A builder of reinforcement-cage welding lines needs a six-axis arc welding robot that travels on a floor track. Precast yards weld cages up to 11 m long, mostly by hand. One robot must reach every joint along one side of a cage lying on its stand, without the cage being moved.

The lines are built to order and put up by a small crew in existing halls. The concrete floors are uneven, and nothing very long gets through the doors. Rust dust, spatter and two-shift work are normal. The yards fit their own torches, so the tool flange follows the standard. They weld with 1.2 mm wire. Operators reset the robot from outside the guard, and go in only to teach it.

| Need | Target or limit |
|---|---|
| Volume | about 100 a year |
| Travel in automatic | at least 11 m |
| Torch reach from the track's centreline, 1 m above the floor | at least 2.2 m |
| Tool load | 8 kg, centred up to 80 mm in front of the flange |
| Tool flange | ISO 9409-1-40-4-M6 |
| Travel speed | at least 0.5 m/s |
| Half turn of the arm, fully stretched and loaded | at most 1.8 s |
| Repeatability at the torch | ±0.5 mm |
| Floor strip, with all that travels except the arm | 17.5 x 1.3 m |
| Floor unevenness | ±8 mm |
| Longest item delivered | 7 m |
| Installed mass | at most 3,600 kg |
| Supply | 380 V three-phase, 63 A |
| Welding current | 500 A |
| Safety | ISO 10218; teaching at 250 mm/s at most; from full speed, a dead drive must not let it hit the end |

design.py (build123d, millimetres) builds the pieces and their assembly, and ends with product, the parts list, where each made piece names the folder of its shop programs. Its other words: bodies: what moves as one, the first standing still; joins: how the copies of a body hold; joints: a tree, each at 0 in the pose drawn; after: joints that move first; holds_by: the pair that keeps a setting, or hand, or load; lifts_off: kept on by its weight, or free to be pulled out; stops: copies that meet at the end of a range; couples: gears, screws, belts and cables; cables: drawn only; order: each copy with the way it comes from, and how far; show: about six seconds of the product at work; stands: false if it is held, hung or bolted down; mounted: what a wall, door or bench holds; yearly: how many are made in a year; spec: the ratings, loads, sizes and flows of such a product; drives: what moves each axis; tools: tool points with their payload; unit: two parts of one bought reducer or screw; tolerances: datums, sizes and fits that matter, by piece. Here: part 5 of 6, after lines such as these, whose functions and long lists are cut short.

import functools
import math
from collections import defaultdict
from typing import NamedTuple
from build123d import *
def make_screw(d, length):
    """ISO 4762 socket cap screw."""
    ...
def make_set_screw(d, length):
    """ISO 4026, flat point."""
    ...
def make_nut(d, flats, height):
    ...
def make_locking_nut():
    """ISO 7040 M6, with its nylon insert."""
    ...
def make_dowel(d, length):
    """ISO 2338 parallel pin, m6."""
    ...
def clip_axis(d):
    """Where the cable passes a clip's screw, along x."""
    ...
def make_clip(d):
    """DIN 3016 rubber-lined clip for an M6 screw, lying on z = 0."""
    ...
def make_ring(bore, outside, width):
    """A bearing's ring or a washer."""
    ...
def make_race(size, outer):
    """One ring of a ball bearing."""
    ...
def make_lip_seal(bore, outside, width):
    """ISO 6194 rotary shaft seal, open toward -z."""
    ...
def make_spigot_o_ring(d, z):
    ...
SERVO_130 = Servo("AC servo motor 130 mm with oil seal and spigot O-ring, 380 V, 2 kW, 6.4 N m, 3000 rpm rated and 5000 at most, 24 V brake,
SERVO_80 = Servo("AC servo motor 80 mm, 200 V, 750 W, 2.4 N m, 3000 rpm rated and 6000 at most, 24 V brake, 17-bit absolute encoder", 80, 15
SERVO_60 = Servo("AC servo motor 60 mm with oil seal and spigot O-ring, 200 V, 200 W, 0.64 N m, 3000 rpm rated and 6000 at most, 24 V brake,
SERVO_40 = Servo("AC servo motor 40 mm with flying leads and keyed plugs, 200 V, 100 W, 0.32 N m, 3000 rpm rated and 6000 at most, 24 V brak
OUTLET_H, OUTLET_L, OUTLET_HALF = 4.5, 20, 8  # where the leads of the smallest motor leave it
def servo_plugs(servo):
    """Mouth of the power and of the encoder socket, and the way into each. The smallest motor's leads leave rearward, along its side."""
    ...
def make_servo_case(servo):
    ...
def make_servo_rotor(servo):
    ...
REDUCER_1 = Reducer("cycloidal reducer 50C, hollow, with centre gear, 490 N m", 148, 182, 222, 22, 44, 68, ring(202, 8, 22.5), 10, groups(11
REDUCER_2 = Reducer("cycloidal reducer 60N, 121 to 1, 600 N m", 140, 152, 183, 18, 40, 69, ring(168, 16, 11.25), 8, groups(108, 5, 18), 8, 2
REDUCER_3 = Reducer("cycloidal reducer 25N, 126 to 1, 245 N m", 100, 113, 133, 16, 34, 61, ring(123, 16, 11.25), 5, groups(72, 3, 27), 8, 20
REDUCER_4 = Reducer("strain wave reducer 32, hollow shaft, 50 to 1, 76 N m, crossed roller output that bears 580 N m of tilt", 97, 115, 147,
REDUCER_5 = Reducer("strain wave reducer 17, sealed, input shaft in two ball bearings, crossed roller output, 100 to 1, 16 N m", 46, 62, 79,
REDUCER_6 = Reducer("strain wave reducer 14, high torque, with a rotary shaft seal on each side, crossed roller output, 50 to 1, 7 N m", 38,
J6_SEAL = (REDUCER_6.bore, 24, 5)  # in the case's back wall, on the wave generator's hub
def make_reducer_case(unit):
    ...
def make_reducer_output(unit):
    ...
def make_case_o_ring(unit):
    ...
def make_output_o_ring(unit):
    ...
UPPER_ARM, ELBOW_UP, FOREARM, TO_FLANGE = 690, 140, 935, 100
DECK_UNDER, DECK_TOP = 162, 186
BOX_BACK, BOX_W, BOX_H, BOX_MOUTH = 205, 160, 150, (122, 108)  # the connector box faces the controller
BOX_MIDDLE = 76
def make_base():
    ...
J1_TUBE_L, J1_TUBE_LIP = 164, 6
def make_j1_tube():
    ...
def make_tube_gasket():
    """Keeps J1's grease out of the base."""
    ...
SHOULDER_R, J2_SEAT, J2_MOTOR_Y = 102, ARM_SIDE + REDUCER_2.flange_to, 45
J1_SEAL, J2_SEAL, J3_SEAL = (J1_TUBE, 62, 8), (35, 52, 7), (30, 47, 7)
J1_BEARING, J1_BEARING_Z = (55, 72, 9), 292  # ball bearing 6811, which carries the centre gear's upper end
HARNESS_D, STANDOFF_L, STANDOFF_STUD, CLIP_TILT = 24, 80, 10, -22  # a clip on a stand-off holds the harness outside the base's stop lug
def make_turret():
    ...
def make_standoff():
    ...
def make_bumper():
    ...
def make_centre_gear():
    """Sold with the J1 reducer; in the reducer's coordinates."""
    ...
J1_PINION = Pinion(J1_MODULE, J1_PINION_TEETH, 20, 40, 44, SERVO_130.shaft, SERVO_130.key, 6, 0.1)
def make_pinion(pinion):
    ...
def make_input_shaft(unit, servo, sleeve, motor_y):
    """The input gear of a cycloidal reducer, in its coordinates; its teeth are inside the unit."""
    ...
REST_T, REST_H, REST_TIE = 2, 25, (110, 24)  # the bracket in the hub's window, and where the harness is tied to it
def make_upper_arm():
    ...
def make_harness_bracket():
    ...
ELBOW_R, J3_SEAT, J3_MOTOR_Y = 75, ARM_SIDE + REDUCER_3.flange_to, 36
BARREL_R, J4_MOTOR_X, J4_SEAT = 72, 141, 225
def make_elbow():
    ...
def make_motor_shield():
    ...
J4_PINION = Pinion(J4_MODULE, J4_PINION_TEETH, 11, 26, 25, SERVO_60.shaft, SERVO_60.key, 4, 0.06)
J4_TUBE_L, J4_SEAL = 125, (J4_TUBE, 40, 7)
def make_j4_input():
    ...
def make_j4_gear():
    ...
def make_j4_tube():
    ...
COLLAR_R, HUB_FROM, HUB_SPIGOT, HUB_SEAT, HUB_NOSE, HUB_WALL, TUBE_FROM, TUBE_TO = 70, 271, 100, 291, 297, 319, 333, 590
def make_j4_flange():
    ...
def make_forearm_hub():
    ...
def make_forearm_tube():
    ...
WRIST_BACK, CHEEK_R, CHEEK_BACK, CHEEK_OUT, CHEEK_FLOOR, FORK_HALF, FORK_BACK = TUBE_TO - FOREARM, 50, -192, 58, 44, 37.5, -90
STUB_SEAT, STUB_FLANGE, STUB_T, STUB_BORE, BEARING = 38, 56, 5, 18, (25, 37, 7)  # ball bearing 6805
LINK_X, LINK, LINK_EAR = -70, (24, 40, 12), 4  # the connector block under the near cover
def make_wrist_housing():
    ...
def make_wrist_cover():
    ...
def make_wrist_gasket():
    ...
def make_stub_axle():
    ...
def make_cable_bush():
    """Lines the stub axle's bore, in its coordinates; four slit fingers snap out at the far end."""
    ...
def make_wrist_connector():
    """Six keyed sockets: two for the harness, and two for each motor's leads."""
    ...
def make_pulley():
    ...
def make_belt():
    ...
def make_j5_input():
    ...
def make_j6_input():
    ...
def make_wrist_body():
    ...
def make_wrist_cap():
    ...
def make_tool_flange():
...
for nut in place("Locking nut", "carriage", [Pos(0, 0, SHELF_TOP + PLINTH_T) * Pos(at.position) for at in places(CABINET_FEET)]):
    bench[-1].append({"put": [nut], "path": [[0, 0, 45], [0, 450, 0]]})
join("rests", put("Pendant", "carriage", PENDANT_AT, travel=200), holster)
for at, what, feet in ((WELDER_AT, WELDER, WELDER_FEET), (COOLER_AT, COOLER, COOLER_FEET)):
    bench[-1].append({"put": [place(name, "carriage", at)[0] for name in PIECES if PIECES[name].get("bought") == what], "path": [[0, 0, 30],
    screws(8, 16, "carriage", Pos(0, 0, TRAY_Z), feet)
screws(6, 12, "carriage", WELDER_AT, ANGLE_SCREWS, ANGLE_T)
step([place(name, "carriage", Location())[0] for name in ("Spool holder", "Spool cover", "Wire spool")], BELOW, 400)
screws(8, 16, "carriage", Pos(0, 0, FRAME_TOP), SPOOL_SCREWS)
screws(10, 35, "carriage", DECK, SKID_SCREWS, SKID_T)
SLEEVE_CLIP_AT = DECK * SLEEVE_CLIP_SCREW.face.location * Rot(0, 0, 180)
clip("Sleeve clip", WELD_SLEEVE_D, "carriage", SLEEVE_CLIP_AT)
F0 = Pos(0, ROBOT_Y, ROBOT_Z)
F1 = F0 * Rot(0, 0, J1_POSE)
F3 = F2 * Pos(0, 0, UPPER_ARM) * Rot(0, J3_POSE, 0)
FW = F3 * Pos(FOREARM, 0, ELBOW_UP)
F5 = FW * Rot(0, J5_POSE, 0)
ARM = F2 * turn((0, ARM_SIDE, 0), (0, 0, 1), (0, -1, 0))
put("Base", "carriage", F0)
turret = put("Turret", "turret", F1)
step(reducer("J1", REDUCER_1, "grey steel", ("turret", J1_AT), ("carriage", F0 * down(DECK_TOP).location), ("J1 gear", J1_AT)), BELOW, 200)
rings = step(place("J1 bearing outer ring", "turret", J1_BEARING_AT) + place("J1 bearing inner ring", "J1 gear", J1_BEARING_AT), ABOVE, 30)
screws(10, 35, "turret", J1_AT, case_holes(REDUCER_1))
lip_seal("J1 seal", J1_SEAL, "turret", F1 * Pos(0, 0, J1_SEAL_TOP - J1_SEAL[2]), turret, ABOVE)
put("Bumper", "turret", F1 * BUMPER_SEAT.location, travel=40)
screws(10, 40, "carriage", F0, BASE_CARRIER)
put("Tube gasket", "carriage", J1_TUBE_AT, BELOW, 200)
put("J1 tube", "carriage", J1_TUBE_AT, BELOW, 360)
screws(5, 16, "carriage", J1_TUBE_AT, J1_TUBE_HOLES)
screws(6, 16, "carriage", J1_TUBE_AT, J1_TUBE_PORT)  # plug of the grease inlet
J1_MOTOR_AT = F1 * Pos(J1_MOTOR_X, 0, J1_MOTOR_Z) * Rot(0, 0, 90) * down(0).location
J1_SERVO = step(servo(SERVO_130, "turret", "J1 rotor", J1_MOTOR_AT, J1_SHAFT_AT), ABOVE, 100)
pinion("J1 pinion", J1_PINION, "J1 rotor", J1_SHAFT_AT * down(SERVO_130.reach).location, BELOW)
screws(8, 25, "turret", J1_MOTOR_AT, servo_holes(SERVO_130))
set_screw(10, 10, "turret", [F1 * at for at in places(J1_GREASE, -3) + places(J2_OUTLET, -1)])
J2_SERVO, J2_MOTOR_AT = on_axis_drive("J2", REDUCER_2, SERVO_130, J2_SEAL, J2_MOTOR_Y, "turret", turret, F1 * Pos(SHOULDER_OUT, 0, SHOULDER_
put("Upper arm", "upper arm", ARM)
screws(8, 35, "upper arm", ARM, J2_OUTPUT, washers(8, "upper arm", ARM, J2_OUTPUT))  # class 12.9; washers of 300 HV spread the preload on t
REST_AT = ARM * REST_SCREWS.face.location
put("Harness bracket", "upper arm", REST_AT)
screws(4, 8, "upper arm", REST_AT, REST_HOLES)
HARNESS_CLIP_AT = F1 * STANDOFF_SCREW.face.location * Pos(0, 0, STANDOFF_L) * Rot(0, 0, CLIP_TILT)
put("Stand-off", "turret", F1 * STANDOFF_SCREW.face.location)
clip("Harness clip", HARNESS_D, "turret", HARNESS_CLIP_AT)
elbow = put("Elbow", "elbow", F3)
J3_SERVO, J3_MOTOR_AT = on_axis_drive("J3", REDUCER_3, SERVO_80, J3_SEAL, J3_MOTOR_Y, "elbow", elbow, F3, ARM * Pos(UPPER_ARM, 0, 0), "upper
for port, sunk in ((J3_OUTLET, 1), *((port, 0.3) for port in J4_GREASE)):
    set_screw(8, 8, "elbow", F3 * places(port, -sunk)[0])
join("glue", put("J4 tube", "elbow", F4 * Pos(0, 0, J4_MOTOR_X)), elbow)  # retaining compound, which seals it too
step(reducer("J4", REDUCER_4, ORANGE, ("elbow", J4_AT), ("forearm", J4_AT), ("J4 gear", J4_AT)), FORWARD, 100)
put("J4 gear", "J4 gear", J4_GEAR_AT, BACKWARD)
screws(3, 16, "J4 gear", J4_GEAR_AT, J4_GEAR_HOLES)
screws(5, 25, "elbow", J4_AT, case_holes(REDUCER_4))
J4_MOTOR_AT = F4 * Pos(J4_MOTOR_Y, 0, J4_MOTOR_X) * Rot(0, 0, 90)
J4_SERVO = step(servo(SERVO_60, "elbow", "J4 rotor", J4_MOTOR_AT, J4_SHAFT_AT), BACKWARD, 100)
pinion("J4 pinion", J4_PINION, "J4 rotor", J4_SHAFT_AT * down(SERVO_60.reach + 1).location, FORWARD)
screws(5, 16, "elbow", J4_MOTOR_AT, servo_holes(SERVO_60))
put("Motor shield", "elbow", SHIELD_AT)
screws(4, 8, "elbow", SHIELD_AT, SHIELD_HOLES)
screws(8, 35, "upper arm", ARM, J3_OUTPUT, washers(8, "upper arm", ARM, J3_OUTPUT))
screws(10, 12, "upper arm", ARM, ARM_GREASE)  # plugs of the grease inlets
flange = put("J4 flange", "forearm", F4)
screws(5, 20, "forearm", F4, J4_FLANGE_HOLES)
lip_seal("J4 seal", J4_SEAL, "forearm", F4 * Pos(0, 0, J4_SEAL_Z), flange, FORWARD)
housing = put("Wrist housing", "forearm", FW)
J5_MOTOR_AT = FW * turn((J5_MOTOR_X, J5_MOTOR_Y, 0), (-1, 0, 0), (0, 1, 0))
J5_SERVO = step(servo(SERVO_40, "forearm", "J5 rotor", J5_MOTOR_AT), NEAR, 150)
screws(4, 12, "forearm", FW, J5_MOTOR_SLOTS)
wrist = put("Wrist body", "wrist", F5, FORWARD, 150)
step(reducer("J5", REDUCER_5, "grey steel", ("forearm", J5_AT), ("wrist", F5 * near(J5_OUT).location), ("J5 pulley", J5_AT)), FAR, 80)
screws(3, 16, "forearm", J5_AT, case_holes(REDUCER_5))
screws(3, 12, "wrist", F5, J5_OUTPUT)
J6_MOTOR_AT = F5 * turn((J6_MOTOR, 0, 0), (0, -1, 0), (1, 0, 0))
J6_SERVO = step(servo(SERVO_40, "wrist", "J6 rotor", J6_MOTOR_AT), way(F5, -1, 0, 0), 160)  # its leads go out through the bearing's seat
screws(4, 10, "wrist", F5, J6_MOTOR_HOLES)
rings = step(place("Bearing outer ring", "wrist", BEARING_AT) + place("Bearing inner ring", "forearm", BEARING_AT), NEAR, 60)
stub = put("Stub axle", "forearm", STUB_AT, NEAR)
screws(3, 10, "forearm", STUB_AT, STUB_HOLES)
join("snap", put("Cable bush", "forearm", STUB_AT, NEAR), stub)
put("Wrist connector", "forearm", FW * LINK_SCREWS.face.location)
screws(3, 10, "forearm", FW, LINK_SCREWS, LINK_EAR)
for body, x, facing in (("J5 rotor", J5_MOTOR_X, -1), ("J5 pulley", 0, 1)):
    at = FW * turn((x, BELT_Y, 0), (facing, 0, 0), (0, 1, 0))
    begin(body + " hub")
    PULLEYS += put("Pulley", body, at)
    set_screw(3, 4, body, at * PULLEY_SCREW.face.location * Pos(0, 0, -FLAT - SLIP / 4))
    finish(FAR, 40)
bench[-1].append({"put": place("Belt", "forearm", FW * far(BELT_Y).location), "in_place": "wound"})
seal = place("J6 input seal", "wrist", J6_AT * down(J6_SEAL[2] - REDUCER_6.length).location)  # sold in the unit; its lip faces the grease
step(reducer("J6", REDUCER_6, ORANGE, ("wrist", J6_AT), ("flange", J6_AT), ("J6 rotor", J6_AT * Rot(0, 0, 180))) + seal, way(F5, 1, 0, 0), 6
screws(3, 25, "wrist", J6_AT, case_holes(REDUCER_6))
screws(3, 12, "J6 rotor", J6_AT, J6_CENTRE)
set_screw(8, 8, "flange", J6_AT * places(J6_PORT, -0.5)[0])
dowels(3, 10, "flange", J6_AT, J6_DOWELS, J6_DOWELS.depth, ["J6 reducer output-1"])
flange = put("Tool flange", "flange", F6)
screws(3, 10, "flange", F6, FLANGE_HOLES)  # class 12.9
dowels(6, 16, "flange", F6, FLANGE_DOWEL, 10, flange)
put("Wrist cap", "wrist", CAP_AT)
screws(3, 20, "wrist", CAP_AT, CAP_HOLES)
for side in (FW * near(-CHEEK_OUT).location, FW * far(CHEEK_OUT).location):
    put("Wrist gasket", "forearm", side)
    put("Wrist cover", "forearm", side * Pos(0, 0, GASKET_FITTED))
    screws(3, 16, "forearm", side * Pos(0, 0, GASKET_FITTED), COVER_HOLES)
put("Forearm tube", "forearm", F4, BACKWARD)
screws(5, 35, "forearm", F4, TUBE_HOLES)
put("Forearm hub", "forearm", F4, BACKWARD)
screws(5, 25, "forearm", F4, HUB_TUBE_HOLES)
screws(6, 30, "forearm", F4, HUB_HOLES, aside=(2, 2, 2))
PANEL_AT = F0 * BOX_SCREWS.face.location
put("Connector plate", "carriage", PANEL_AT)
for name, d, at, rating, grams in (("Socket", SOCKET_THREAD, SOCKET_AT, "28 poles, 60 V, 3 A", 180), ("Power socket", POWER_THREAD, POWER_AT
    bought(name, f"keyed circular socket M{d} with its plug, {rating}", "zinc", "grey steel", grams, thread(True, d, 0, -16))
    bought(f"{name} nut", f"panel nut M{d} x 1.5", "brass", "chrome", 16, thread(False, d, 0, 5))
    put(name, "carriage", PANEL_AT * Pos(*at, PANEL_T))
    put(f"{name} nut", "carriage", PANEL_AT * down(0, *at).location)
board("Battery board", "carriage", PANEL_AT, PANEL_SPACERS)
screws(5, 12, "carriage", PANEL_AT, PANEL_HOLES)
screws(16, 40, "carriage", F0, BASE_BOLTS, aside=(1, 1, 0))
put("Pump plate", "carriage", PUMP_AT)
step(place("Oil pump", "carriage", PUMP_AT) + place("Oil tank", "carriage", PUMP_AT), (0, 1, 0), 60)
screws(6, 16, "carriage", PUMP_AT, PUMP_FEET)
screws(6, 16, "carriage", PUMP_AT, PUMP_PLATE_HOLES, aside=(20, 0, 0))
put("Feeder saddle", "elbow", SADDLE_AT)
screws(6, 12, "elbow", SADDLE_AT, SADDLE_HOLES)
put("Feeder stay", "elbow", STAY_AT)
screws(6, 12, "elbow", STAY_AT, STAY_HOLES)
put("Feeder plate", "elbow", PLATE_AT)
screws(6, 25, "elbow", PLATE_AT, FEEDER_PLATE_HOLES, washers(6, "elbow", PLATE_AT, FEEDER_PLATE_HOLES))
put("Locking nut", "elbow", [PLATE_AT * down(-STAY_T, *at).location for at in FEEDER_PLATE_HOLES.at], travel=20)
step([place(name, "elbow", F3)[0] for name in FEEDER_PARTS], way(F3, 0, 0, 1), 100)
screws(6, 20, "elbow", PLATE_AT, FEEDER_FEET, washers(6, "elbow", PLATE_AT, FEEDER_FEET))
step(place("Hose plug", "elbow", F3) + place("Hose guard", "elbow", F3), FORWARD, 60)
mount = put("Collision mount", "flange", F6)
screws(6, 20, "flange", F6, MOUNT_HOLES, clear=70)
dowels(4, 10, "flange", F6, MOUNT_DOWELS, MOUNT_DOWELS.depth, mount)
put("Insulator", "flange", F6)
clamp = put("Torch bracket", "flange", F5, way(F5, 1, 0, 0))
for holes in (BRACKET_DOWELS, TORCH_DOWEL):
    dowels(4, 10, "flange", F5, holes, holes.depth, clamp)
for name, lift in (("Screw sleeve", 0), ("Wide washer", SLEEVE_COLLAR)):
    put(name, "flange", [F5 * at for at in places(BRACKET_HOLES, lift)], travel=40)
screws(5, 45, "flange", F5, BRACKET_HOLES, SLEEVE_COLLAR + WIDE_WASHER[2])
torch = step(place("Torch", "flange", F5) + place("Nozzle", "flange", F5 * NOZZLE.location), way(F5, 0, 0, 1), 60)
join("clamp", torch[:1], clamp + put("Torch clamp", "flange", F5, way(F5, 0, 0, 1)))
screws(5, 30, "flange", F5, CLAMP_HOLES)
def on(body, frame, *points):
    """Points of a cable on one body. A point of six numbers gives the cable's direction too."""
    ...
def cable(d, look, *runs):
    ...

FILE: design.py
def plug(body, frame, motor, number):
    """Into a motor's power (0) or encoder (1) socket."""
    return on(body, frame, servo_plugs(motor)[number])


def terminal(device, x, end):
    """On the upper (1) or lower (-1) end of a device in the cabinet."""
    (u, v), (_, high, deep) = DEVICES[device]
    return u + x, v + end * high / 2, deep / 2


def carried(*points):
    return on("carriage", Location(), *points)


def wired(*points):
    return on("carriage", INSIDE, *points)


HOSE, SLEEVE, OIL_TUBE, EARTH = "black rubber", "#23232a fabric", "#dfe3e6 plastic", "green-yellow plastic"
UP, DOWN, AHEAD, ASTERN = (0, 0, 1), (0, 0, -1), (0, 1, 0), (0, -1, 0)
RISE, FALL = AHEAD, ASTERN  # on the cabinet's chassis
FORK_1, FORK_3, FORK_5 = (15, 75, 430, 0, 1, 0), (62, -30, 222), (-205, 0, 0, 1, 0, 0)  # where the harness branches
LINK_Y, LINK_REAR, LINK_FRONT = -CHEEK_FLOOR - LINK[2] / 2, LINK_X - LINK[0] / 2, LINK_X + LINK[0] / 2  # the sockets of the wrist connector
WELDER_BACK, COOLER_BACK, TRAY_TOP = WELDER_Y + WELDER_SIZE[1], WELDER_Y + COOLER_SIZE[1], TRAY_Z + TRAY_T


def down_from_cabinet(entry):
    x, y, _ = ENTRIES[entry]
    return carried((MID_X + x, MID_Y + y, CABINET_Z[0] + 40, *DOWN), (MID_X + x, MID_Y + y, FRAME_TOP - 20, *DOWN))


def up_into_cabinet(entry):
    return [(body, at, UP) for body, at, _ in down_from_cabinet(entry)[::-1]]


def isolator(end):
    """Upward through its upper (1) or lower (-1) terminals."""
    u, v, depth = ISOLATOR_FACE.origin
    return u - SKIN - ISOLATOR[2] / 2, v + end * ISOLATOR[0] / 2, depth - SKIN - CHASSIS_H, *RISE


def safety(x, end, sense):
    """Out of (1) or into (-1) an end of the safety relay."""
    return wired((*terminal("Safety relay", x, end), 0, end * sense, 0))


def relay(x, row):
    """On a terminal of the relay board, in its upper (1) or lower (-1) row."""
    return RELAY_AT[0] + x, RELAY_AT[1] + 23 * row, SPACER_H + BOARD_T + 9


def lug(body, stud, sense):
    """Away from (1) or onto (-1) an earth stud."""
    return on(body, stud, (0, 0, STUD_H, 0, 0, sense))


def clipped(body, at, d):
    return on(body, at, (*clip_axis(d), 1, 0, 0))


def to_block(at):
    """Under the carriage plate to a guide block's oil fitting, the one that faces the middle."""
    (x, y), side = at, 1 if at[1] < ROBOT_Y else -1
    mouth = y + side * (BLOCK_L / 2 + BLOCK_CAP + 12)
    return carried(*[(0.62 * x, 950, 322, *AHEAD), (0.66 * x, mouth - 150, 322, *AHEAD)] * (side < 0), (0.8 * x, mouth + (25 if side > 0 else -50), 322), (x, mouth, RAIL_Z + 36, 0, -side, 0))


def to_carriage(x):
    """From under the shelf, forward over the cooler and down to the carriage plate."""
    return carried((x + 60, 2560, 960), (x, 2200, 950), (x, 1850, 800), (x, 1720, 520))


def chain(x):
    """From the fixed end of the energy chain round its loop to the towed end."""
    low = CHANNEL_FLOOR + CHAIN_H / 2
    return on("bed", Pos(CHAIN_X + x, CHAIN_FIXED, low), (0, 0, 0, *ASTERN), (0, -250, 0, *ASTERN)) + on(
        "carriage", Pos(CHAIN_X + x, CHAIN_LOOP, low), (0, 0, 0, *ASTERN), (0, -CHAIN_R, CHAIN_R, *UP), (0, 0, 2 * CHAIN_R, *AHEAD), (0, CHAIN_TOWED - CHAIN_LOOP, 2 * CHAIN_R, *AHEAD),
    )


def through_chain(x):
    return chain(x) + carried((CHAIN_X + x, CHAIN_TOWED + ANCHOR_L, CHANNEL_FLOOR + CHAIN_H / 2 + 2 * CHAIN_R, *AHEAD))


def in_chain(d, x):
    """From the hall's floor into the channel's far end, along between the glide bars, and through the chain."""
    lying, end, low = CHANNEL_FLOOR + d / 2, CHANNEL_FROM + CHANNEL_COUNT * CHANNEL_L, CHANNEL_FLOOR + CHAIN_H / 2
    feed = on("bed", Pos(CHAIN_X + x, 0, 0), *[(0, y, z, *ASTERN) for y, z in ((end + 220, d / 2), (end, lying), (GLIDE_FROM + 50, lying), (CHAIN_FIXED + ANCHOR_L, low))])
    return feed + through_chain(x)


def from_station(x):
    """From the station's post over the floor, through the channel's wall, and through the chain."""
    low, lying, start, inward = CHANNEL_FLOOR + CHAIN_H / 2, GATE_D / 2, STATION_X + STATION_POST / 2, (1, 0, 0)
    floor = [(u, GATE_Y + 2, z, *inward) for u, z in ((start, 30), (start + 200, lying), (CHAIN_X - 300, lying), (CHAIN_X + x - 40, low))]
    return on("bed", Location(), *floor, (CHAIN_X + x, CHAIN_FIXED + ANCHOR_L, low, *ASTERN)) + through_chain(x)


def over_hinge(k):
    """From the door in a slack loop into the cabinet."""
    return on("door", OUTSIDE, (k - 150, -40, -70, *FALL)) + wired((k - 160, -230, 215), (k - 178, -140, 135, 0, 1, -1))


def field(x, end):
    return *terminal("IO module", x, end), 0, end, 0


SLEEVE_MOUTH = (0, 1660, 480)  # where the gas hose joins the water hoses
BIGHT = [  # of the welding sleeve, and how far it is off the floor of its tray
    (x, y, SLEEVE_TRAY_Z + SLEEVE_TRAY_T + WELD_SLEEVE_D / 2 + rise)
    for x, y, rise in ((-212, 1652, -91), (-341, 1760, 41), (-539, 1827, 33), (-660, 1720, 6), (-620, 1520, 2), (-430, 1400, 2), (-323, 1258, -38))
]
CONDUIT_END = (-55, 112, 503, -1, 0.2, 0)  # where the J1 motor's leads leave their conduit
SHEATH_END = (108, -266, 101, 1, 0.1, -0.2)  # of the mains, where the earth leaves the three phases
TIES = {  # round the upper arm and the welding sleeve, at these places along the arm
    220: [(40, 0), (-15, 0), (-21, 7), (-24, 30), (-22, 59), (-14, 81), (26, 147), (37, 154), (47, 156), (60, 153), (69, 145), (103, 75), (108, 23), (106, 6), (98, 0)],
    518: [(35, 0), (-14, -1), (-23, 9), (-25, 30), (-20, 111), (-16, 121), (-9, 128), (1, 132), (11, 132), (23, 126), (79, 76), (86, 67), (89, 45), (89, 8), (82, 0)],
}
REST_BAND = [(0, -4), (11, -3), (13.5, 12), (9.5, 21.5), (0, 25.5), (-9.5, 21.5), (-13.5, 12), (-11, -3)]  # the tie round the harness and its bracket

# Supply rails
#   380 V, three phases and earth, 63 A, 16 mm2: hall supply, energy chain, lockable isolator, main breaker; from there to the other two.
#   380 V, 40 A, 10 mm2: welding breaker, welding contactor, power source, and from its socket the cooler.
#   380 V, 16 A, 2.5 mm2: motion breaker; controller, 24 V supply, and through the contactor the track drive.
#   200 V, 5 A: the controller's transformer, for the drives of J3 to J6; their phases carry pulses of 283 V. The drives of J1, J2 and the track run on 380 V.
#   24 V, 10 A: power supply, relay board (fused 4 A), and from there IO module, track contactor's coil, track brake, safety relay and by it the welding contactor's coil.
#   Earth, 16 mm2: from the feed to a stud on the bed and one on the chassis; from there to carriage, track drive and door. The bought units have it in their cables, and each motor in its power lead.
#   3.6 V, 0.1 mA: lithium cell on the battery board, through a diode and 100 ohms to the six arm encoders. The track encoder has its cell in the track drive.
#   Welding current, 500 A, 95 mm2: plus socket, welding sleeve, feeder, torch hose, torch; back from the work through the energy chain to the minus socket.
# Stop circuit, two channels throughout
#   The safety relay's seven inputs: the door's stop button; the overtravel switch; by the stop link the pendant's stop button and its enabling switch;
#   by the gate cable the station's stop button (with the hall's fixed stops), its mode switch, and the cell's gates, which are wired to the station.
#   A stop at once opens the controller's stop input by the stop link, which brakes J1 to J6 and then cuts their drives, and it starts the track drive's quick stop.
#   After 0.5 s it opens the track drive's safe torque off, the welding contactor and J2 of the relay board: track and arc are dead, and the track brake closes.
#   The overtravel switch opens all of these at once.
#   The only reset is the station's button, outside the guard, and it acts only if both contactors' mirror contacts have closed.
#   Automatic mode needs the gates shut. Teach mode mutes the gates and keeps the welding contactor open; the drives run only while the enabling switch is held half way, at 250 mm/s at most.
#   Teach mode mutes the overtravel switch too, so the carriage is jogged back off its cam.
#   With the drives dead, the door's third push button frees the track brake for as long as it is held, through J7 of the relay board, and the carriage is pushed by hand.
# Loads
#   J1 to J6 motors (18, 18, 12, 5, 3 and 3 A peak) and their 24 V brakes: the controller's six drives and brake outputs; arm power cable, power socket, harness, motor leads.
#   J1 to J6 encoders: the controller's encoder inputs; arm encoder cable, socket, battery board, harness, encoder leads.
#   Track motor (18 A peak) and its encoder: track drive, a cable each. Its brake (1 A): relay K1, from the drive or from the release button; two cores of the power cable.
#   Reference switch, two push buttons, screen and oil pump: the IO module, which shares the controller's bus with the track drive.
#   Signal tower: the controller's outputs, inside its stem. Power source: the controller's welding port.
#   Feeder motor, gas valve and collision switch: the power source's control cable in the welding sleeve. Fans are inside the bought units.
CABLES = [
    *[cable(CHAIN_H, BLACK, chain(side * (CHAIN_W - CHAIN_H) / 2)) for side in (1, -1)],
    # in the chain: gate cable, mains, shielding gas and work return
    cable(GATE_D, "yellow plastic", from_station(-40), carried((-485, 2980, 440), (-150, 2985, 560), (65, 2830, 780)), up_into_cabinet("gate"), safety(-14, -1, -1)),
    cable(23, HOSE, in_chain(23, -21), carried((-470, 2950, 440), (-150, 2950, 560), (20, 2830, 780)), up_into_cabinet("mains"), wired(SHEATH_END)),
    cable(10, HOSE, in_chain(10, 13), carried((-455, 2905, 430), (-255, 2875, 490), (-125, 2670, 610), (-115, 2500, 745), (-115, 1900, 745), (-100, 1750, 620), SLEEVE_MOUTH)),
    cable(20, HOSE, in_chain(20, 30), carried(
        (-450, 2885, 425), (-250, 2850, 475), (-100, 2660, 600), (-85, 2500, 745), (-85, 1900, 745), (-50, 1745, 650), (90, 1745, 530), (WELDER_X + 65, WELDER_Y - 10, TRAY_TOP + 62, *AHEAD),
    )),
    # from the cabinet to controller and power source
    cable(12, HOSE, wired((*terminal("Motion breaker", 18, 1), *RISE), (160, 310, 90), (175, 250, 150), (175, -40, 165), (120, -220, 165)), down_from_cabinet("controller"), carried((0, 2640, 900), (-150, 2150, 930), (-150, 2030, SHELF_TOP, *UP))),
    cable(18, HOSE, wired((*terminal("Welding contactor", 0, -1), *FALL)), down_from_cabinet("power source"), carried((140, 2720, 850), (WELDER_X, WELDER_BACK, 760, *ASTERN))),
    cable(8, HOSE, carried((WELDER_X - 80, WELDER_BACK, 600, *AHEAD), (-60, 2600, 600), (COOLER_X, COOLER_BACK, 600, *ASTERN))),
    cable(7, HOSE, carried((-180, 2030, SHELF_TOP, *DOWN), (-160, 2200, 960), (-20, 2560, 920), (20, 2620, 800), (WELDER_X - 70, WELDER_BACK, 720, *ASTERN))),
    # inside the cabinet: 380 V
    cable(15, HOSE, wired(SHEATH_END, isolator(-1))),
    cable(15, HOSE, wired(isolator(1), (*terminal("Main breaker", 0, -1), *RISE))),
    cable(15, HOSE, wired((*terminal("Main breaker", 14, 1), *RISE), (*terminal("Motion breaker", 14, -1), *RISE))),
    cable(15, HOSE, wired((*terminal("Main breaker", -16, 1), *RISE), (66, 130, 37, -1, 0, 0), (*terminal("Welding breaker", -7, 1), *FALL))),
    cable(13, HOSE, wired((*terminal("Welding breaker", 0, -1), *FALL), (*terminal("Welding contactor", 0, 1), *FALL))),
    cable(9, HOSE, wired((*terminal("Motion breaker", 0, 1), *RISE), (40, 350, 60), (-170, 325, 60), (-190, 105, 50), (*terminal("Contactor", -12, 1), *FALL))),
    cable(9, HOSE, wired((*terminal("Contactor", 2, 1), *RISE), (*terminal("Track drive", -15, -1), *RISE))),
    cable(9, HOSE, wired((*terminal("Motion breaker", -18, 1), *RISE), (70, 335, 50), (*terminal("Power supply", 15, 1), *FALL))),
    # 24 V
    cable(5, "red plastic", wired((*terminal("Power supply", 20, -1), *FALL), (68, 125, 75), (78, 0, 50), (74, -150, 30), (*relay(-30, 1), *FALL))),
    cable(4, "red plastic", wired((*relay(30, 1), *UP), (70, -225, 75), (-35, -185, 80), (*terminal("IO module", 40, 1), *FALL))),
    cable(4, "red plastic", wired((*relay(30, 1), *UP), (70, -205, 95), (-5, -205, 95)), safety(18, -1, -1)),
    cable(4, "blue plastic", wired((*relay(-30, -1), *FALL), (35, -285, 35), (-35, -215, 70), (-95, -160, 65), (*terminal("Contactor", 12, -1), *RISE))),
    cable(4, "blue plastic", safety(9, 1, 1), wired((-13, -28, 56), (*terminal("Welding contactor", -11, 1), *FALL))),
    cable(4, "blue plastic", wired((*relay(0, -1), *FALL), (60, -290, 50), (-25, -230, 100), (-84, -150, 125), (-84, 20, 115), (*terminal("Track drive", 32, -1), *RISE))),
    cable(4, "blue plastic", wired((*relay(30, -1), *FALL), (90, -288, 55), (-30, -240, 105), (-92, -150, 130), (-92, 20, 120), (*terminal("Track drive", 22, -1), *RISE))),
    cable(5, "#7a4aa0 plastic", wired(field(-25, 1), (-150, -120, 40), (-152, 20, 80), (*terminal("Track drive", -5, -1), *RISE))),
    cable(8, HOSE, wired(field(40, -1), (-55, -305, 60), (-20, -315, 100)), down_from_cabinet("bus"), carried((-40, 2640, 980), (-120, 2150, 980), (-120, 2030, SHELF_TOP, *UP))),
    # stop circuit: stop link, safe torque off and quick stop, J2 of the relay board, the mirror contacts, and the overtravel switch
    cable(10, "yellow plastic", safety(-3, -1, 1), down_from_cabinet("stop link"), carried((-25, 2640, 960), (-130, 2150, 955), (-130, 2000, SHELF_TOP, *UP))),
    cable(5, "yellow plastic", safety(0, 1, 1), wired((*terminal("Track drive", 41, -1), *RISE))),
    cable(4, "yellow plastic", wired((*relay(0, 1), *UP), (60, -212, 85), (-10, -212, 85)), safety(12, -1, -1)),
    cable(4, "yellow plastic", wired((*terminal("Contactor", 18, 1), *RISE), (-80, 52, 52)), safety(-17, 1, -1)),
    cable(4, "yellow plastic", wired((*terminal("Welding contactor", -20, 1), *RISE), (-14, -42, 56)), safety(17, 1, -1)),
    cable(5, "yellow plastic", safety(6, -1, 1), down_from_cabinet("overtravel"), to_carriage(-150), carried((-150, 1570, 470), (LIMIT_X, SENSOR_Y, SENSOR_Z + SENSOR_L, *DOWN))),
    # on the door
    cable(7, "yellow plastic", over_hinge(14), wired((-120, -85, 130), (-75, -30, 110)), safety(-9, 1, -1)),
    cable(5, "yellow plastic", on("door", OUTSIDE, (*STOP_AT, LEGEND_T - BUTTON_BEHIND, *DOWN), (-60, 20, -85)), over_hinge(14)[:1]),
    cable(4, "red plastic", on("door", OUTSIDE, (*BUTTONS_AT[2], -BUTTON_BEHIND, *DOWN), (-70, 10, -75)), over_hinge(24), wired((-115, -105, 145), (-20, -150, 140), (65, -190, 105), (*relay(-15, 1), *DOWN))),
    *[cable(4, "blue plastic", on("door", OUTSIDE, (*at, -BUTTON_BEHIND, *DOWN)), over_hinge(0)[:1]) for at in BUTTONS_AT[:2]],
    cable(6, HOSE, on("door", OUTSIDE, (*SCREEN_AT, -35, *DOWN), (-130, 110, -90)), over_hinge(0)[:1]),
    cable(9, HOSE, over_hinge(0), wired((-168, -130, 70), (*terminal("IO module", -40, 1), *FALL))),
    # earth
    cable(8, EARTH, in_chain(23, -21)[:1], on("bed", Pos(0, TRACK_L, 0), (-520, -130, 25), (-465, -260, 60), (-440, -600, 70)), lug("bed", BED_EARTH, -1)),
    cable(8, EARTH, wired(SHEATH_END, (150, -275, 85), (135, -296, 50)), lug("carriage", CHASSIS_EARTH, -1)),
    cable(8, EARTH, lug("carriage", CHASSIS_EARTH, 1), wired((70, -305, 70)), down_from_cabinet("earth"), to_carriage(-95), lug("carriage", CARRIAGE_EARTH, -1)),
    cable(5, EARTH, lug("carriage", CHASSIS_EARTH, 1), wired((40, -275, 70), (-60, -205, 130), (-150, -60, 120), (*terminal("Track drive", -40, -1), *RISE))),
    cable(5, EARTH, lug("carriage", CHASSIS_EARTH, 1), wired((-40, -295, 80), (-170, -260, 130), (-165, -320, 220)), lug("door", DOOR_EARTH, -1)),
    # track motor, reference switch and oil pump
    cable(12, "orange plastic", wired((*terminal("Track drive", -30, -1), *FALL), (-150, -20, 135), (-95, -230, 155)), down_from_cabinet("track motor"), to_carriage(-165), carried((-180, 1480, 430), (-165, 1280, 450)), plug("carriage", TRACK_MOTOR_AT, SERVO_130, 0)),
    cable(7, "green plastic", wired((*terminal("Track drive", 10, -1), *FALL), (-100, -20, 140), (-55, -230, 170)), down_from_cabinet("track encoder"), to_carriage(-180), carried((-165, 1480, 460), (-140, 1240, 480)), plug("carriage", TRACK_MOTOR_AT, SERVO_130, 1)),
    cable(5, HOSE, wired(field(-30, -1), (-100, -315, 80)), down_from_cabinet("reference"), to_carriage(-135), carried((-122, 1570, 470), (REFERENCE_X, SENSOR_Y, SENSOR_Z + SENSOR_L, *DOWN))),
    cable(6, HOSE, wired(field(20, -1), (-55, -312, 100)), down_from_cabinet("oil pump"), to_carriage(-80), carried((40, 1480, 560), (120, 1220, 760)), on("carriage", PUMP_AT, (0, 110, 65, *DOWN))),
    # pendant
    cable(9, "#c0303c plastic", carried((195, 2300, 1130, 1, 0, 0), (255, 2400, 1150), (280, 2650, 1160), (280, 2740, 1125, *DOWN), (280, 2650, 1090, *ASTERN), (272, 2520, 1090, *ASTERN), (262, 2480, 1115, *UP), (256, 2530, 1135, *AHEAD), (256, 2800, 1095), (275, 2980, 1150), (290, 3030, 1320), (290, 3013, PENDANT_Z + 2, *UP))),
    # controller to base, and up through J1: power and encoders
    *[
        run
        for d, side, socket in ((20, 1, POWER_AT), (12, -1, SOCKET_AT))
        for x, z in [(socket[0], BOX_MIDDLE - socket[1])]
        for run in (
            cable(d, HOSE, carried((-150 + x, 1975, SHELF_TOP, *DOWN), (-150 + x, 1930, 950), (-110 + x, 1720, 640), (x - 40, 1450, 640)), on("carriage", F0, (x, BOX_BACK + PANEL_T + 58, z, *ASTERN))),
            cable(d - 2, HOSE, on("carriage", F0, (x, BOX_BACK + PANEL_T - 16, z, *ASTERN), (side * 10, 60, z), (side * 8, 0, DECK_UNDER - J1_TUBE_LIP, *UP)), on("turret", F1, (side * 8, 0, 335, *UP), FORK_1)),
        )
    ],
    cable(3, "red plastic", on("carriage", PANEL_AT, (-25, BATTERY_AT[1] + 9, -SPACER_H - 8, *DOWN), (-28, 10, -55), (*SOCKET_AT, PANEL_T - 16, *UP))),
    cable(30, HOSE, on("turret", F1, FORK_1, (45, 165, 375), (120, 160, 272), (220, 125, 268), (282, 105, 365), (262, 95, 478), (165, 92, 525), (40, 95, 509), CONDUIT_END)),
    cable(11, HOSE, on("turret", F1, CONDUIT_END, (-125, 135, 490), (-130, 150, 440)), plug("turret", J1_MOTOR_AT, SERVO_130, 0)),
    cable(7, HOSE, on("turret", F1, CONDUIT_END, (-90, 118, 498)), plug("turret", J1_MOTOR_AT, SERVO_130, 1)),
    cable(11, HOSE, on("turret", F1, FORK_1, (60, 140, 500), (130, 145, 550)), plug("turret", J2_MOTOR_AT, SERVO_130, 0)),
    cable(7, HOSE, on("turret", F1, FORK_1, (50, 190, 490), (130, 221, 545)), plug("turret", J2_MOTOR_AT, SERVO_130, 1)),
    # harness: round the turret above the base's stop lug, from its clip in a loop outside that lug, through the upper arm, and in a loop to the elbow
    cable(HARNESS_D, HOSE, on("turret", F1, FORK_1, (-15, 150, 400), (-85, 160, 355), (-175, 92, 325), (-210, 20, 292), (-136, -145, 268)), clipped("turret", HARNESS_CLIP_AT, HARNESS_D),
          on("turret", F1, (110, -285, 200), (180, -258, 277)), on("upper arm", ARM, (44, 43, 86)), on("upper arm", REST_AT, (*REST_TIE, REST_H + HARNESS_D / 2, 1, 0, 0)), on(
        "upper arm", ARM, (200, 40, 48), (320, 46, 42), (500, 38, 40), (575, 34, 40), (628, 30, 66), (720, 20, 110), (808, 10, 60),
    ), on("elbow", F3, (-125, -132, 99), (-73, -115, 160), (10, -85, 205), FORK_3)),
    cable(3, "#e8e8e0 plastic", on("upper arm", REST_AT * Pos(*REST_TIE, REST_H), *[(0, *at) for at in (*REST_BAND, REST_BAND[0])])),
    cable(8, HOSE, on("elbow", F3, FORK_3, (30, 25, 215), (-10, 100, 140), (-90, 111, 70)), plug("elbow", J3_MOTOR_AT, SERVO_80, 0)),
    cable(6, HOSE, on("elbow", F3, FORK_3, (28, 25, 228), (-10, 150, 150), (-90, 168, 70)), plug("elbow", J3_MOTOR_AT, SERVO_80, 1)),
    cable(6, HOSE, on("elbow", F3, FORK_3), plug("elbow", J4_MOTOR_AT, SERVO_60, 0)),
    cable(5, HOSE, on("elbow", F3, FORK_3), plug("elbow", J4_MOTOR_AT, SERVO_60, 1)),
    # through J4 to the wrist, and through the stub axle to J6
    cable(11, HOSE, on("elbow", F3, FORK_3, (62, 6, 190), (100, 2, ELBOW_UP + 3), (J4_MOTOR_X, 0, ELBOW_UP, 1, 0, 0), (HUB_FROM, 0, ELBOW_UP, 1, 0, 0)), on("forearm", FW, FORK_5)),
    *[cable(5, HOSE, on("forearm", FW, FORK_5, (-165, -4, 16 * side), (-140, -22, 24 * side), (-120, -46, 24 * side), (LINK_REAR, LINK_Y, 14 * side, 1, 0, 0))) for side in (1, -1)],
    *[
        run
        for number, z in enumerate((OUTLET_HALF / 2, -OUTLET_HALF / 2))
        for run in (
            cable(3, HOSE, on("forearm", FW, (LINK_REAR, LINK_Y, -z, -1, 0, 0), (-118, -62, -z, -1, 0, 0), (-143, -62, -z, -1, 0, 0), (-157, -48, -z, *AHEAD)), plug("forearm", J5_MOTOR_AT, SERVO_40, number)),
            cable(3, HOSE, on("forearm", FW, (LINK_FRONT, LINK_Y, z, 1, 0, 0), (-14, -64, z, 1, 0, 0), (0, -50, z, *AHEAD)), on("wrist", F5, (0, -32, z, *AHEAD), (10, -22, z, 1, 0, 0)), plug("wrist", J6_MOTOR_AT, SERVO_40, number)),
        )
    ],
    # welding sleeve (current and feeder control), strapped to the upper arm. From the clip to the first tie it is 2.7 m long; J1 at its end with the arm laid forward takes 2.4
    cable(WELD_SLEEVE_D, SLEEVE, carried((WELDER_X - 65, WELDER_Y - 10, TRAY_TOP + 62, *ASTERN), (0, 1692, 420)), clipped("carriage", SLEEVE_CLIP_AT, WELD_SLEEVE_D), carried(*BIGHT),
          carried((-280, 1080, 420), (-270, 845, 415), (-148, 680, 480), (-54, 630, 654), (35, 582, 794)),
          on("turret", F1, (60, -312, 232)), on("upper arm", ARM, (125, 106, 184), (220, 47, 130), (348, 2, 114), (518, 6, 106), (698, 14, 103)),
          on("elbow", F3, (-145, -150, 50), (-257, -42, 169), (-256, 29, 278), (-160, 23, 335), (FEEDER_BACK, 20, 345, 1, 0, 0))),
    *[cable(3, "#e8e8e0 plastic", on("upper arm", ARM, *[(x, *at) for at in (*tie, tie[0])])) for x, tie in TIES.items()],
    cable(48, SLEEVE, carried((COOLER_X, WELDER_Y, TRAY_TOP + 240, *ASTERN), SLEEVE_MOUTH, (150, 1480, 420), (170, 1290, 415), (225, 1190, 530), (262, 1150, 820)),
          on("turret", F1, (222, 280, 408), (110, 245, 570)), on("upper arm", F1, (-15, 187, 700)), on("elbow", F3, (357, 156, 268), (275, 125, 420), (177, 80, 500), (90, 5, 505))),
    *[
        cable(14, colour, on("elbow", F3, (90, 5 + k, 505, -1, -0.6, -0.2), (50 + k, -98, 462), (-5 + k, -139, 323 - k), (-113 + k, -146, 180 - k), (-186 + k, -188, 15), (-200 + k, -188, -111), (-189 + k, -188, -172)))
        for colour, k in (("#b04a44 rubber", -15), ("#3c8cc0 rubber", 0), (HOSE, 15))
    ],
    # wire conduit, from the feeder back to the spool
    cable(10, HOSE, on("elbow", F3, (FEEDER_BACK, -20, 380, -1, 0, 0), (-155, -20, 375), (-311, -28, 275), (-505, -25, 114), (-590, 0, -75), (-564, 47, -232), (-390, 105, -285), (-212, 173, -220)),
          on("upper arm", F3, (-105, 200, -141), (107, 152, -25), (225, 124, -36)), on("turret", F1, (-70, 190, 500)), carried((-110, 1300, 1060), (-160, 1780, 975), (-215, 2200, 980), (SPOOL_AT[0], SPOOL_AT[1], SPOOL_AT[2] + SPOOL_D / 2 - 3, *AHEAD))),
    # torch hose, its water lines and the collision switch's lead
    cable(30, "#1c2028 rubber", on("elbow", F3 * HOSE_END.location, (0, 0, GUARD_TO, *UP)), on("elbow", F3, (736, 0, 282), (902, 0, 282)), on("forearm", F3, (1034, 0, 276), (1122, 0, 220)),
          on("wrist", F5, (-83, 0, 197), (17, 0, 196)), on("flange", F5, (113, 0, 148), (HANDLE_FROM, 0, TORCH_OUT, 1, 0, 0))),
    cable(7, OIL_TUBE, on("elbow", F3, (FEEDER_FRONT + 30, -25, 300, 1, 0, 0), (385, -40, 305), (420, -50, 365), (455, -24, 345), (490, -14, 328))),
    cable(7, OIL_TUBE, on("elbow", F3, (FEEDER_FRONT + 30, -50, 300, 1, 0, 0), (390, -45, 280), (480, -20, 290), (520, -8, 304))),
    cable(4, HOSE, on("flange", F5, (136, 0, MOUNT_D / 2 - 1, *UP), (150, 0, 80), (HANDLE_FROM + 12, 0, TORCH_OUT - 22, *UP))),
    # oil: from the pump to the distributor, and on to six guide blocks and the rack
    cable(6, OIL_TUBE, on("carriage", PUMP_AT, (0, 60, 35, *ASTERN)), carried((60, 1080, 630), (-150, 1060, 600), (-190, 960, 585), (-190, 780, 560)), on("carriage", OIL_AT, (-150, 0, 14), (-92, 0, OIL_T / 2, 1, 0, 0))),
    *[
        cable(4, OIL_TUBE, on("carriage", OIL_AT, (x, -36, OIL_T / 2, *ASTERN)), carried((x / 2 - 10, 690, 420), (x / 3 - 5, 678, 350, *DOWN), (x / 3 - 5, 730, 325, *AHEAD)), end)
        for x, end in zip(OIL_OUTLETS, [*map(to_block, BLOCKS[:3]), carried((RACK_X + RACK_SIZE, DRIVE_Y - 165, 305), (RACK_X + RACK_SIZE, DRIVE_Y - 75, RAIL_Z + RACK_SIZE + 4)), *map(to_block, BLOCKS[:2:-1])])
    ],
]

def copies(name, shape):
    return [at * shape for at in SPOTS[name]]


if __name__ == "__main__":
    assembly = Compound(children=[
        *copies("Floor plate", make_floor_plate()),  # Floor plate
        *copies("Long beam", make_long_beam()),  # Long beam
        *copies("Cross plate", make_cross_plate()),  # Cross plate
        *copies("Long deck", make_long_deck()),  # Long deck
        *copies("End plate", make_end_plate()),  # End plate
        *copies("Long rail strip", make_long_rail_strip()),  # Long rail strip
        *copies("First rack strip", make_first_rack_strip()),  # First rack strip
        *copies("Trough angle", make_trough_angle()),  # Trough angle
        *copies("Switch cam", make_switch_cam()),  # Switch cam
        *copies("Foot plate", make_foot_plate()),  # Foot plate
        *copies("Gusset", make_gusset()),  # Gusset
        *copies("Bearer", make_bearer()),  # Bearer
        *copies("Channel", make_channel()),  # Channel
        *copies("Anchor channel", make_anchor_channel()),  # Anchor channel
        *copies("Glide bar", make_glide_bar()),  # Glide bar
        *copies("Chain anchor", make_chain_anchor()),  # Chain anchor
        *copies("Lock nut", make_nut(JACK_D, 46, 15)),  # Lock nut
        *copies("Jack screw", make_jack_screw()),  # Jack screw
        *copies("Splice key", make_splice_key()),  # Splice key
        *copies("Screw M4x10", make_screw(4, 10)),  # Screw M4x10
        *copies("Earth stud", make_earth_stud()),  # Earth stud
        *copies("Second rack strip", make_second_rack_strip()),  # Second rack strip
        *copies("Short beam", make_short_beam()),  # Short beam
        *copies("Short deck", make_short_deck()),  # Short deck
        *copies("Short rail strip", make_short_rail_strip()),  # Short rail strip
        *copies("Third rack strip", make_third_rack_strip()),  # Third rack strip
        *copies("Washer M16", make_ring(*WASHERS[16])),  # Washer M16
        *copies("Screw M16x110", make_screw(16, 110)),  # Screw M16x110
        *copies("Fitted bolt", make_fitted_bolt()),  # Fitted bolt
        *copies("Screw M16x70", make_screw(16, 70)),  # Screw M16x70
        *copies("Nut M16", make_nut(16, 24, 14.8)),  # Nut M16
        *copies("Long rail", make_rail(RAILS["Long rail"])),  # Long rail
        *copies("Middle rail", make_rail(RAILS["Middle rail"])),  # Middle rail
        *copies("Screw M8x25", make_screw(8, 25)),  # Screw M8x25
        *copies("Short rail", make_rail(RAILS["Short rail"])),  # Short rail
        *copies("Rack", make_rack(RACK_TEETH)),  # Rack
        *copies("Short rack", make_rack(SHORT_RACK_TEETH)),  # Short rack
        *copies("Screw M6x25", make_screw(6, 25)),  # Screw M6x25
        *copies("Guide block", make_guide_block()),  # Guide block
        *copies("Block cap", make_block_cap()),  # Block cap
        *copies("Screw M3x20", make_screw(3, 20)),  # Screw M3x20
        *copies("Buffer post", make_buffer_post()),  # Buffer post
        *copies("Buffer", make_buffer()),  # Buffer
        *copies("Screw M16x100", make_screw(16, 100)),  # Screw M16x100
        *copies("Station", make_station()),  # Station
        *copies("Station stop", make_button(40, 34)),  # Station stop
        *copies("Station reset", make_button(24, 14)),  # Station reset
        *copies("Mode switch", make_mode_switch()),  # Mode switch
        *copies("Riser", make_riser()),  # Riser
        *copies("Carriage plate", make_carriage_plate()),  # Carriage plate
        *copies("Dowel 10x30", make_dowel(10, 30)),  # Dowel 10x30
        *copies("Grommet", make_grommet()),  # Grommet
        *copies("Drive plate", make_drive_plate()),  # Drive plate
        *copies("Washer M10", make_ring(*WASHERS[10])),  # Washer M10
        *copies("Screw M10x40", make_screw(10, 40)),  # Screw M10x40
        *copies("Gearbox case", make_gearbox_case()),  # Gearbox case
        *copies("Gearbox output", make_gearbox_output()),  # Gearbox output
        *copies("Gearbox input", make_gearbox_input()),  # Gearbox input
        *copies("Track pinion", make_pinion(TRACK_PINION)),  # Track pinion
        *copies("Set screw M8x8", make_set_screw(8, 8)),  # Set screw M8x8
        *copies("Pinion guard", make_pinion_guard()),  # Pinion guard
        *copies("Screw M8x35", make_screw(8, 35)),  # Screw M8x35
        *copies("Servo 130 case", make_servo_case(SERVO_130)),  # Servo 130 case
        *copies("Servo 130 rotor", make_servo_rotor(SERVO_130)),  # Servo 130 rotor
        *copies("Servo 130 oil seal", make_lip_seal(*SERVO_130.seal)),  # Servo 130 oil seal
        *copies("Servo 130 O-ring", make_spigot_o_ring(SERVO_130.spigot, SERVO_130.lip / 2)),  # Servo 130 O-ring
        *copies("Reference switch", make_sensor()),  # Reference switch
        *copies("Overtravel switch", make_sensor()),  # Overtravel switch
        *copies("Switch nut", make_nut(SENSOR_D, 18, 6)),  # Switch nut
        *copies("Screw M8x70", make_screw(8, 70)),  # Screw M8x70
        *copies("Pedestal foot", make_pedestal_foot()),  # Pedestal foot
        *copies("Pedestal column", make_pedestal_column()),  # Pedestal column
        *copies("Pedestal rib", make_pedestal_rib()),  # Pedestal rib
        *copies("Pedestal top", make_pedestal_top()),  # Pedestal top
        *copies("Screw M16x40", make_screw(16, 40)),  # Screw M16x40
        *copies("Oil distributor", make_distributor()),  # Oil distributor
        *copies("Skid", make_skid()),  # Skid
        *copies("Frame post", make_frame_post()),  # Frame post
        *copies("Frame sill", make_frame_sill()),  # Frame sill
        *copies("Frame cross", make_frame_cross()),  # Frame cross
        *copies("Tray", make_tray()),  # Tray
        *copies("Source angle", make_source_angle()),  # Source angle
        *copies("Front brace", make_front_brace()),  # Front brace
        *copies("Rear brace", make_rear_brace()),  # Rear brace
        *copies("Frame rail", make_frame_rail()),  # Frame rail
        *copies("Shelf", make_shelf()),  # Shelf
        *copies("Tow plate", make_tow_plate()),  # Tow plate
        *copies("Sleeve tray", make_sleeve_tray()),  # Sleeve tray
        *copies("Tube plug", make_tube_plug()),  # Tube plug
        *copies("Controller", make_controller_case()),  # Controller
        *copies("Controller fascia", make_controller_fascia()),  # Controller fascia
        *copies("Controller handle", make_controller_handle()),  # Controller handle
        *copies("Main switch plate", make_switch_plate()),  # Main switch plate
        *copies("Main switch knob", make_switch_knob()),  # Main switch knob
        *copies("Screw M8x16", make_screw(8, 16)),  # Screw M8x16
        *copies("Tower stem", make_tower_stem()),  # Tower stem
        *copies("Green lamp", make_tower_lamp()),  # Green lamp
        *copies("Amber lamp", make_tower_lamp()),  # Amber lamp
        *copies("Red lamp", make_tower_lamp()),  # Red lamp
        *copies("Cabinet shell", make_cabinet_shell()),  # Cabinet shell
        *copies("Chassis", make_chassis()),  # Chassis
        *copies("Cabinet lintel", make_cabinet_lintel()),  # Cabinet lintel
        *copies("Cabinet floor", make_cabinet_floor()),  # Cabinet floor
        *copies("Cabinet roof", make_cabinet_roof()),  # Cabinet roof
        *copies("Cabinet plinth", make_cabinet_plinth()),  # Cabinet plinth
        *copies("Entry plate", make_entry_plate()),  # Entry plate
        *copies("Holster", make_holster()),  # Holster
        *copies("Track drive", make_device("Track drive")),  # Track drive
        *copies("Screw M4x8", make_screw(4, 8)),  # Screw M4x8
        *copies("Power supply", make_device("Power supply")),  # Power supply
        *copies("Contactor", make_device("Contactor")),  # Contactor
        *copies("IO module", make_device("IO module")),  # IO module
        *copies("Main breaker", make_device("Main breaker")),  # Main breaker
        *copies("Motion breaker", make_device("Motion breaker")),  # Motion breaker
        *copies("Welding breaker", make_device("Welding breaker")),  # Welding breaker
        *copies("Welding contactor", make_device("Welding contactor")),  # Welding contactor
        *copies("Safety relay", make_device("Safety relay")),  # Safety relay
        *copies("Isolator", make_isolator()),  # Isolator
        *copies("Isolator handle", make_isolator_handle()),  # Isolator handle
        *copies("Board spacer", make_spacer()),  # Board spacer
        *copies("Relay board", make_relay_board()),  # Relay board
        *copies("Screw M3x6", make_screw(3, 6)),  # Screw M3x6
        *copies("Cabinet door", make_cabinet_door()),  # Cabinet door
        *copies("Door seal", make_door_seal()),  # Door seal
        *copies("Touch screen", make_screen()),  # Touch screen
        *copies("Push button", make_button(24, 14)),  # Push button
        *copies("Stop collar", make_ring(BUTTON_THREAD + 0.4, 60, LEGEND_T)),  # Stop collar
        *copies("Stop button", make_button(40, 34)),  # Stop button
        *copies("Button nut", make_nut(BUTTON_THREAD, 27, 5)),  # Button nut
        *copies("Latch insert", make_latch_insert()),  # Latch insert
        *copies("Latch housing", make_latch_housing()),  # Latch housing
        *copies("Latch cam", make_latch_cam()),  # Latch cam
        *copies("Screw M6x10", make_screw(6, 10)),  # Screw M6x10
        *copies("Hinge pin", make_hinge_pin()),  # Hinge pin
        *copies("Hinge socket", make_hinge_socket()),  # Hinge socket
        *copies("Screw M6x16", make_screw(6, 16)),  # Screw M6x16
        *copies("Locking nut", make_locking_nut()),  # Locking nut
        *copies("Pendant", make_pendant()),  # Pendant
        *copies("Power source", make_welder_case()),  # Power source
        *copies("Power source roof", make_welder_roof()),  # Power source roof
        *copies("Power source bumper", make_welder_bumper()),  # Power source bumper
        *copies("Power source panel", make_welder_panel()),  # Power source panel
        *copies("Cooler", make_cooler_case()),  # Cooler
        *copies("Cooler frame", make_cooler_frame()),  # Cooler frame
        *copies("Spool holder", make_spool_holder()),  # Spool holder
        *copies("Spool cover", make_spool_cover()),  # Spool cover
        *copies("Wire spool", make_wire_spool()),  # Wire spool
        *copies("Screw M10x35", make_screw(10, 35)),  # Screw M10x35
        *copies("Sleeve clip", make_clip(WELD_SLEEVE_D)),  # Sleeve clip
        *copies("Base", make_base()),  # Base
        *copies("Turret", make_turret()),  # Turret
        *copies("J1 reducer case", make_reducer_case(REDUCER_1)),  # J1 reducer case
        *copies("J1 reducer output", make_reducer_output(REDUCER_1)),  # J1 reducer output
        *copies("J1 reducer input", make_centre_gear()),  # J1 reducer input
        *copies("J1 case O-ring", make_case_o_ring(REDUCER_1)),  # J1 case O-ring
        *copies("J1 output O-ring", make_output_o_ring(REDUCER_1)),  # J1 output O-ring
        *copies("J1 bearing outer ring", make_race(J1_BEARING, outer=True)),  # J1 bearing outer ring
        *copies("J1 bearing inner ring", make_race(J1_BEARING, outer=False)),  # J1 bearing inner ring
        *copies("Bumper", make_bumper()),  # Bumper
        *copies("J1 seal", make_lip_seal(*J1_SEAL)),  # J1 seal
        *copies("Tube gasket", make_tube_gasket()),  # Tube gasket
        *copies("J1 tube", make_j1_tube()),  # J1 tube
        *copies("Screw M5x16", make_screw(5, 16)),  # Screw M5x16
        *copies("J1 pinion", make_pinion(J1_PINION)),  # J1 pinion
        *copies("Set screw M6x8", make_set_screw(6, 8)),  # Set screw M6x8
        *copies("Set screw M10x10", make_set_screw(10, 10)),  # Set screw M10x10
        *copies("J2 seal", make_lip_seal(*J2_SEAL)),  # J2 seal
        *copies("J2 reducer case", make_reducer_case(REDUCER_2)),  # J2 reducer case
        *copies("J2 reducer output", make_reducer_output(REDUCER_2)),  # J2 reducer output
        *copies("J2 reducer input", make_input_shaft(REDUCER_2, SERVO_130, J2_SEAL[0], J2_MOTOR_Y)),  # J2 reducer input
        *copies("J2 case O-ring", make_case_o_ring(REDUCER_2)),  # J2 case O-ring
        *copies("J2 output O-ring", make_output_o_ring(REDUCER_2)),  # J2 output O-ring
        *copies("Screw M6x90", make_screw(6, 90)),  # Screw M6x90
        *copies("Upper arm", make_upper_arm()),  # Upper arm
        *copies("Washer M8", make_ring(*WASHERS[8])),  # Washer M8
        *copies("Harness bracket", make_harness_bracket()),  # Harness bracket
        *copies("Stand-off", make_standoff()),  # Stand-off
        *copies("Harness clip", make_clip(HARNESS_D)),  # Harness clip
        *copies("Elbow", make_elbow()),  # Elbow
        *copies("J3 seal", make_lip_seal(*J3_SEAL)),  # J3 seal
        *copies("J3 reducer case", make_reducer_case(REDUCER_3)),  # J3 reducer case
        *copies("J3 reducer output", make_reducer_output(REDUCER_3)),  # J3 reducer output
        *copies("J3 reducer input", make_input_shaft(REDUCER_3, SERVO_80, J3_SEAL[0], J3_MOTOR_Y)),  # J3 reducer input
        *copies("J3 case O-ring", make_case_o_ring(REDUCER_3)),  # J3 case O-ring
        *copies("J3 output O-ring", make_output_o_ring(REDUCER_3)),  # J3 output O-ring
        *copies("Screw M5x30", make_screw(5, 30)),  # Screw M5x30
        *copies("Servo 80 case", make_servo_case(SERVO_80)),  # Servo 80 case
        *copies("Servo 80 rotor", make_servo_rotor(SERVO_80)),  # Servo 80 rotor
        *copies("Screw M6x20", make_screw(6, 20)),  # Screw M6x20
        *copies("Screw M5x100", make_screw(5, 100)),  # Screw M5x100
        *copies("J4 tube", make_j4_tube()),  # J4 tube
        *copies("J4 reducer case", make_reducer_case(REDUCER_4)),  # J4 reducer case
        *copies("J4 reducer output", make_reducer_output(REDUCER_4)),  # J4 reducer output
        *copies("J4 reducer input", make_j4_input()),  # J4 reducer input
        *copies("J4 case O-ring", make_case_o_ring(REDUCER_4)),  # J4 case O-ring
        *copies("J4 output O-ring", make_output_o_ring(REDUCER_4)),  # J4 output O-ring
        *copies("J4 gear", make_j4_gear()),  # J4 gear
        *copies("Screw M3x16", make_screw(3, 16)),  # Screw M3x16
        *copies("Screw M5x20", make_screw(5, 20)),  # Screw M5x20
        *copies("Servo 60 case", make_servo_case(SERVO_60)),  # Servo 60 case

        *copies("Servo 60 rotor", make_servo_rotor(SERVO_60)),  # Servo 60 rotor
        *copies("J4 pinion", make_pinion(J4_PINION)),  # J4 pinion
        *copies("Set screw M4x5", make_set_screw(4, 5)),  # Set screw M4x5
        *copies("Motor shield", make_motor_shield()),  # Motor shield
        *copies("Screw M10x12", make_screw(10, 12)),  # Screw M10x12
        *copies("J4 flange", make_j4_flange()),  # J4 flange
        *copies("J4 seal", make_lip_seal(*J4_SEAL)),  # J4 seal
        *copies("Screw M4x16", make_screw(4, 16)),  # Screw M4x16
        *copies("Wrist housing", make_wrist_housing()),  # Wrist housing
        *copies("Servo 40 case", make_servo_case(SERVO_40)),  # Servo 40 case
        *copies("Servo 40 rotor", make_servo_rotor(SERVO_40)),  # Servo 40 rotor
        *copies("Screw M4x12", make_screw(4, 12)),  # Screw M4x12
        *copies("Wrist body", make_wrist_body()),  # Wrist body
        *copies("J5 reducer case", make_reducer_case(REDUCER_5)),  # J5 reducer case
        *copies("J5 reducer output", make_reducer_output(REDUCER_5)),  # J5 reducer output
        *copies("J5 reducer input", make_j5_input()),  # J5 reducer input
        *copies("Screw M3x12", make_screw(3, 12)),  # Screw M3x12
        *copies("Bearing outer ring", make_ring(29.4, *BEARING[1:])),  # Bearing outer ring
        *copies("Bearing inner ring", make_ring(BEARING[0], 28.8, BEARING[2])),  # Bearing inner ring
        *copies("Stub axle", make_stub_axle()),  # Stub axle
        *copies("Screw M3x10", make_screw(3, 10)),  # Screw M3x10
        *copies("Cable bush", make_cable_bush()),  # Cable bush
        *copies("Wrist connector", make_wrist_connector()),  # Wrist connector
        *copies("Pulley", make_pulley()),  # Pulley
        *copies("Set screw M3x4", make_set_screw(3, 4)),  # Set screw M3x4
        *copies("Belt", make_belt()),  # Belt
        *copies("J6 reducer case", make_reducer_case(REDUCER_6)),  # J6 reducer case
        *copies("J6 reducer output", make_reducer_output(REDUCER_6)),  # J6 reducer output
        *copies("J6 reducer input", make_j6_input()),  # J6 reducer input
        *copies("J6 input seal", make_lip_seal(*J6_SEAL)),  # J6 input seal
        *copies("Screw M3x25", make_screw(3, 25)),  # Screw M3x25
        *copies("Tool flange", make_tool_flange()),  # Tool flange
        *copies("Dowel 3x10", make_dowel(3, 10)),  # Dowel 3x10
        *copies("Dowel 6x16", make_dowel(6, 16)),  # Dowel 6x16
        *copies("Wrist cap", make_wrist_cap()),  # Wrist cap
        *copies("Wrist gasket", make_wrist_gasket()),  # Wrist gasket
        *copies("Wrist cover", make_wrist_cover()),  # Wrist cover
        *copies("Forearm tube", make_forearm_tube()),  # Forearm tube
        *copies("Screw M5x35", make_screw(5, 35)),  # Screw M5x35
        *copies("Forearm hub", make_forearm_hub()),  # Forearm hub
        *copies("Screw M5x25", make_screw(5, 25)),  # Screw M5x25
        *copies("Screw M6x30", make_screw(6, 30)),  # Screw M6x30
        *copies("Connector plate", make_connector_plate()),  # Connector plate
        *copies("Socket", make_socket(SOCKET_THREAD)),  # Socket
        *copies("Socket nut", make_nut(SOCKET_THREAD, 36, 5)),  # Socket nut
        *copies("Power socket", make_socket(POWER_THREAD)),  # Power socket
        *copies("Power socket nut", make_nut(POWER_THREAD, 41, 5)),  # Power socket nut
        *copies("Battery board", make_battery_board()),  # Battery board
        *copies("Screw M5x12", make_screw(5, 12)),  # Screw M5x12
        *copies("Pump plate", make_pump_plate()),  # Pump plate
        *copies("Oil pump", make_pump()),  # Oil pump
        *copies("Oil tank", make_oil_tank()),  # Oil tank
        *copies("Feeder saddle", make_feeder_saddle()),  # Feeder saddle
        *copies("Screw M6x12", make_screw(6, 12)),  # Screw M6x12
        *copies("Feeder stay", make_feeder_stay()),  # Feeder stay
        *copies("Feeder plate", make_feeder_plate()),  # Feeder plate
        *copies("Washer M6", make_ring(*WASHERS[6])),  # Washer M6
        *copies("Feeder", make_feeder_case()),  # Feeder
        *copies("Feeder front", make_feeder_front()),  # Feeder front
        *copies("Feeder lid", make_feeder_lid()),  # Feeder lid
        *copies("Hose plug", make_hose_plug()),  # Hose plug
        *copies("Hose guard", make_hose_spring()),  # Hose guard
        *copies("Collision mount", make_collision_mount()),  # Collision mount
        *copies("Dowel 4x10", make_dowel(4, 10)),  # Dowel 4x10
        *copies("Insulator", make_insulator()),  # Insulator
        *copies("Torch bracket", make_torch_bracket()),  # Torch bracket
        *copies("Screw sleeve", make_screw_sleeve()),  # Screw sleeve
        *copies("Wide washer", make_ring(*WIDE_WASHER)),  # Wide washer
        *copies("Screw M5x45", make_screw(5, 45)),  # Screw M5x45
        *copies("Torch", make_torch()),  # Torch
        *copies("Nozzle", make_nozzle()),  # Nozzle
        *copies("Torch clamp", make_torch_clamp()),  # Torch clamp
    ])
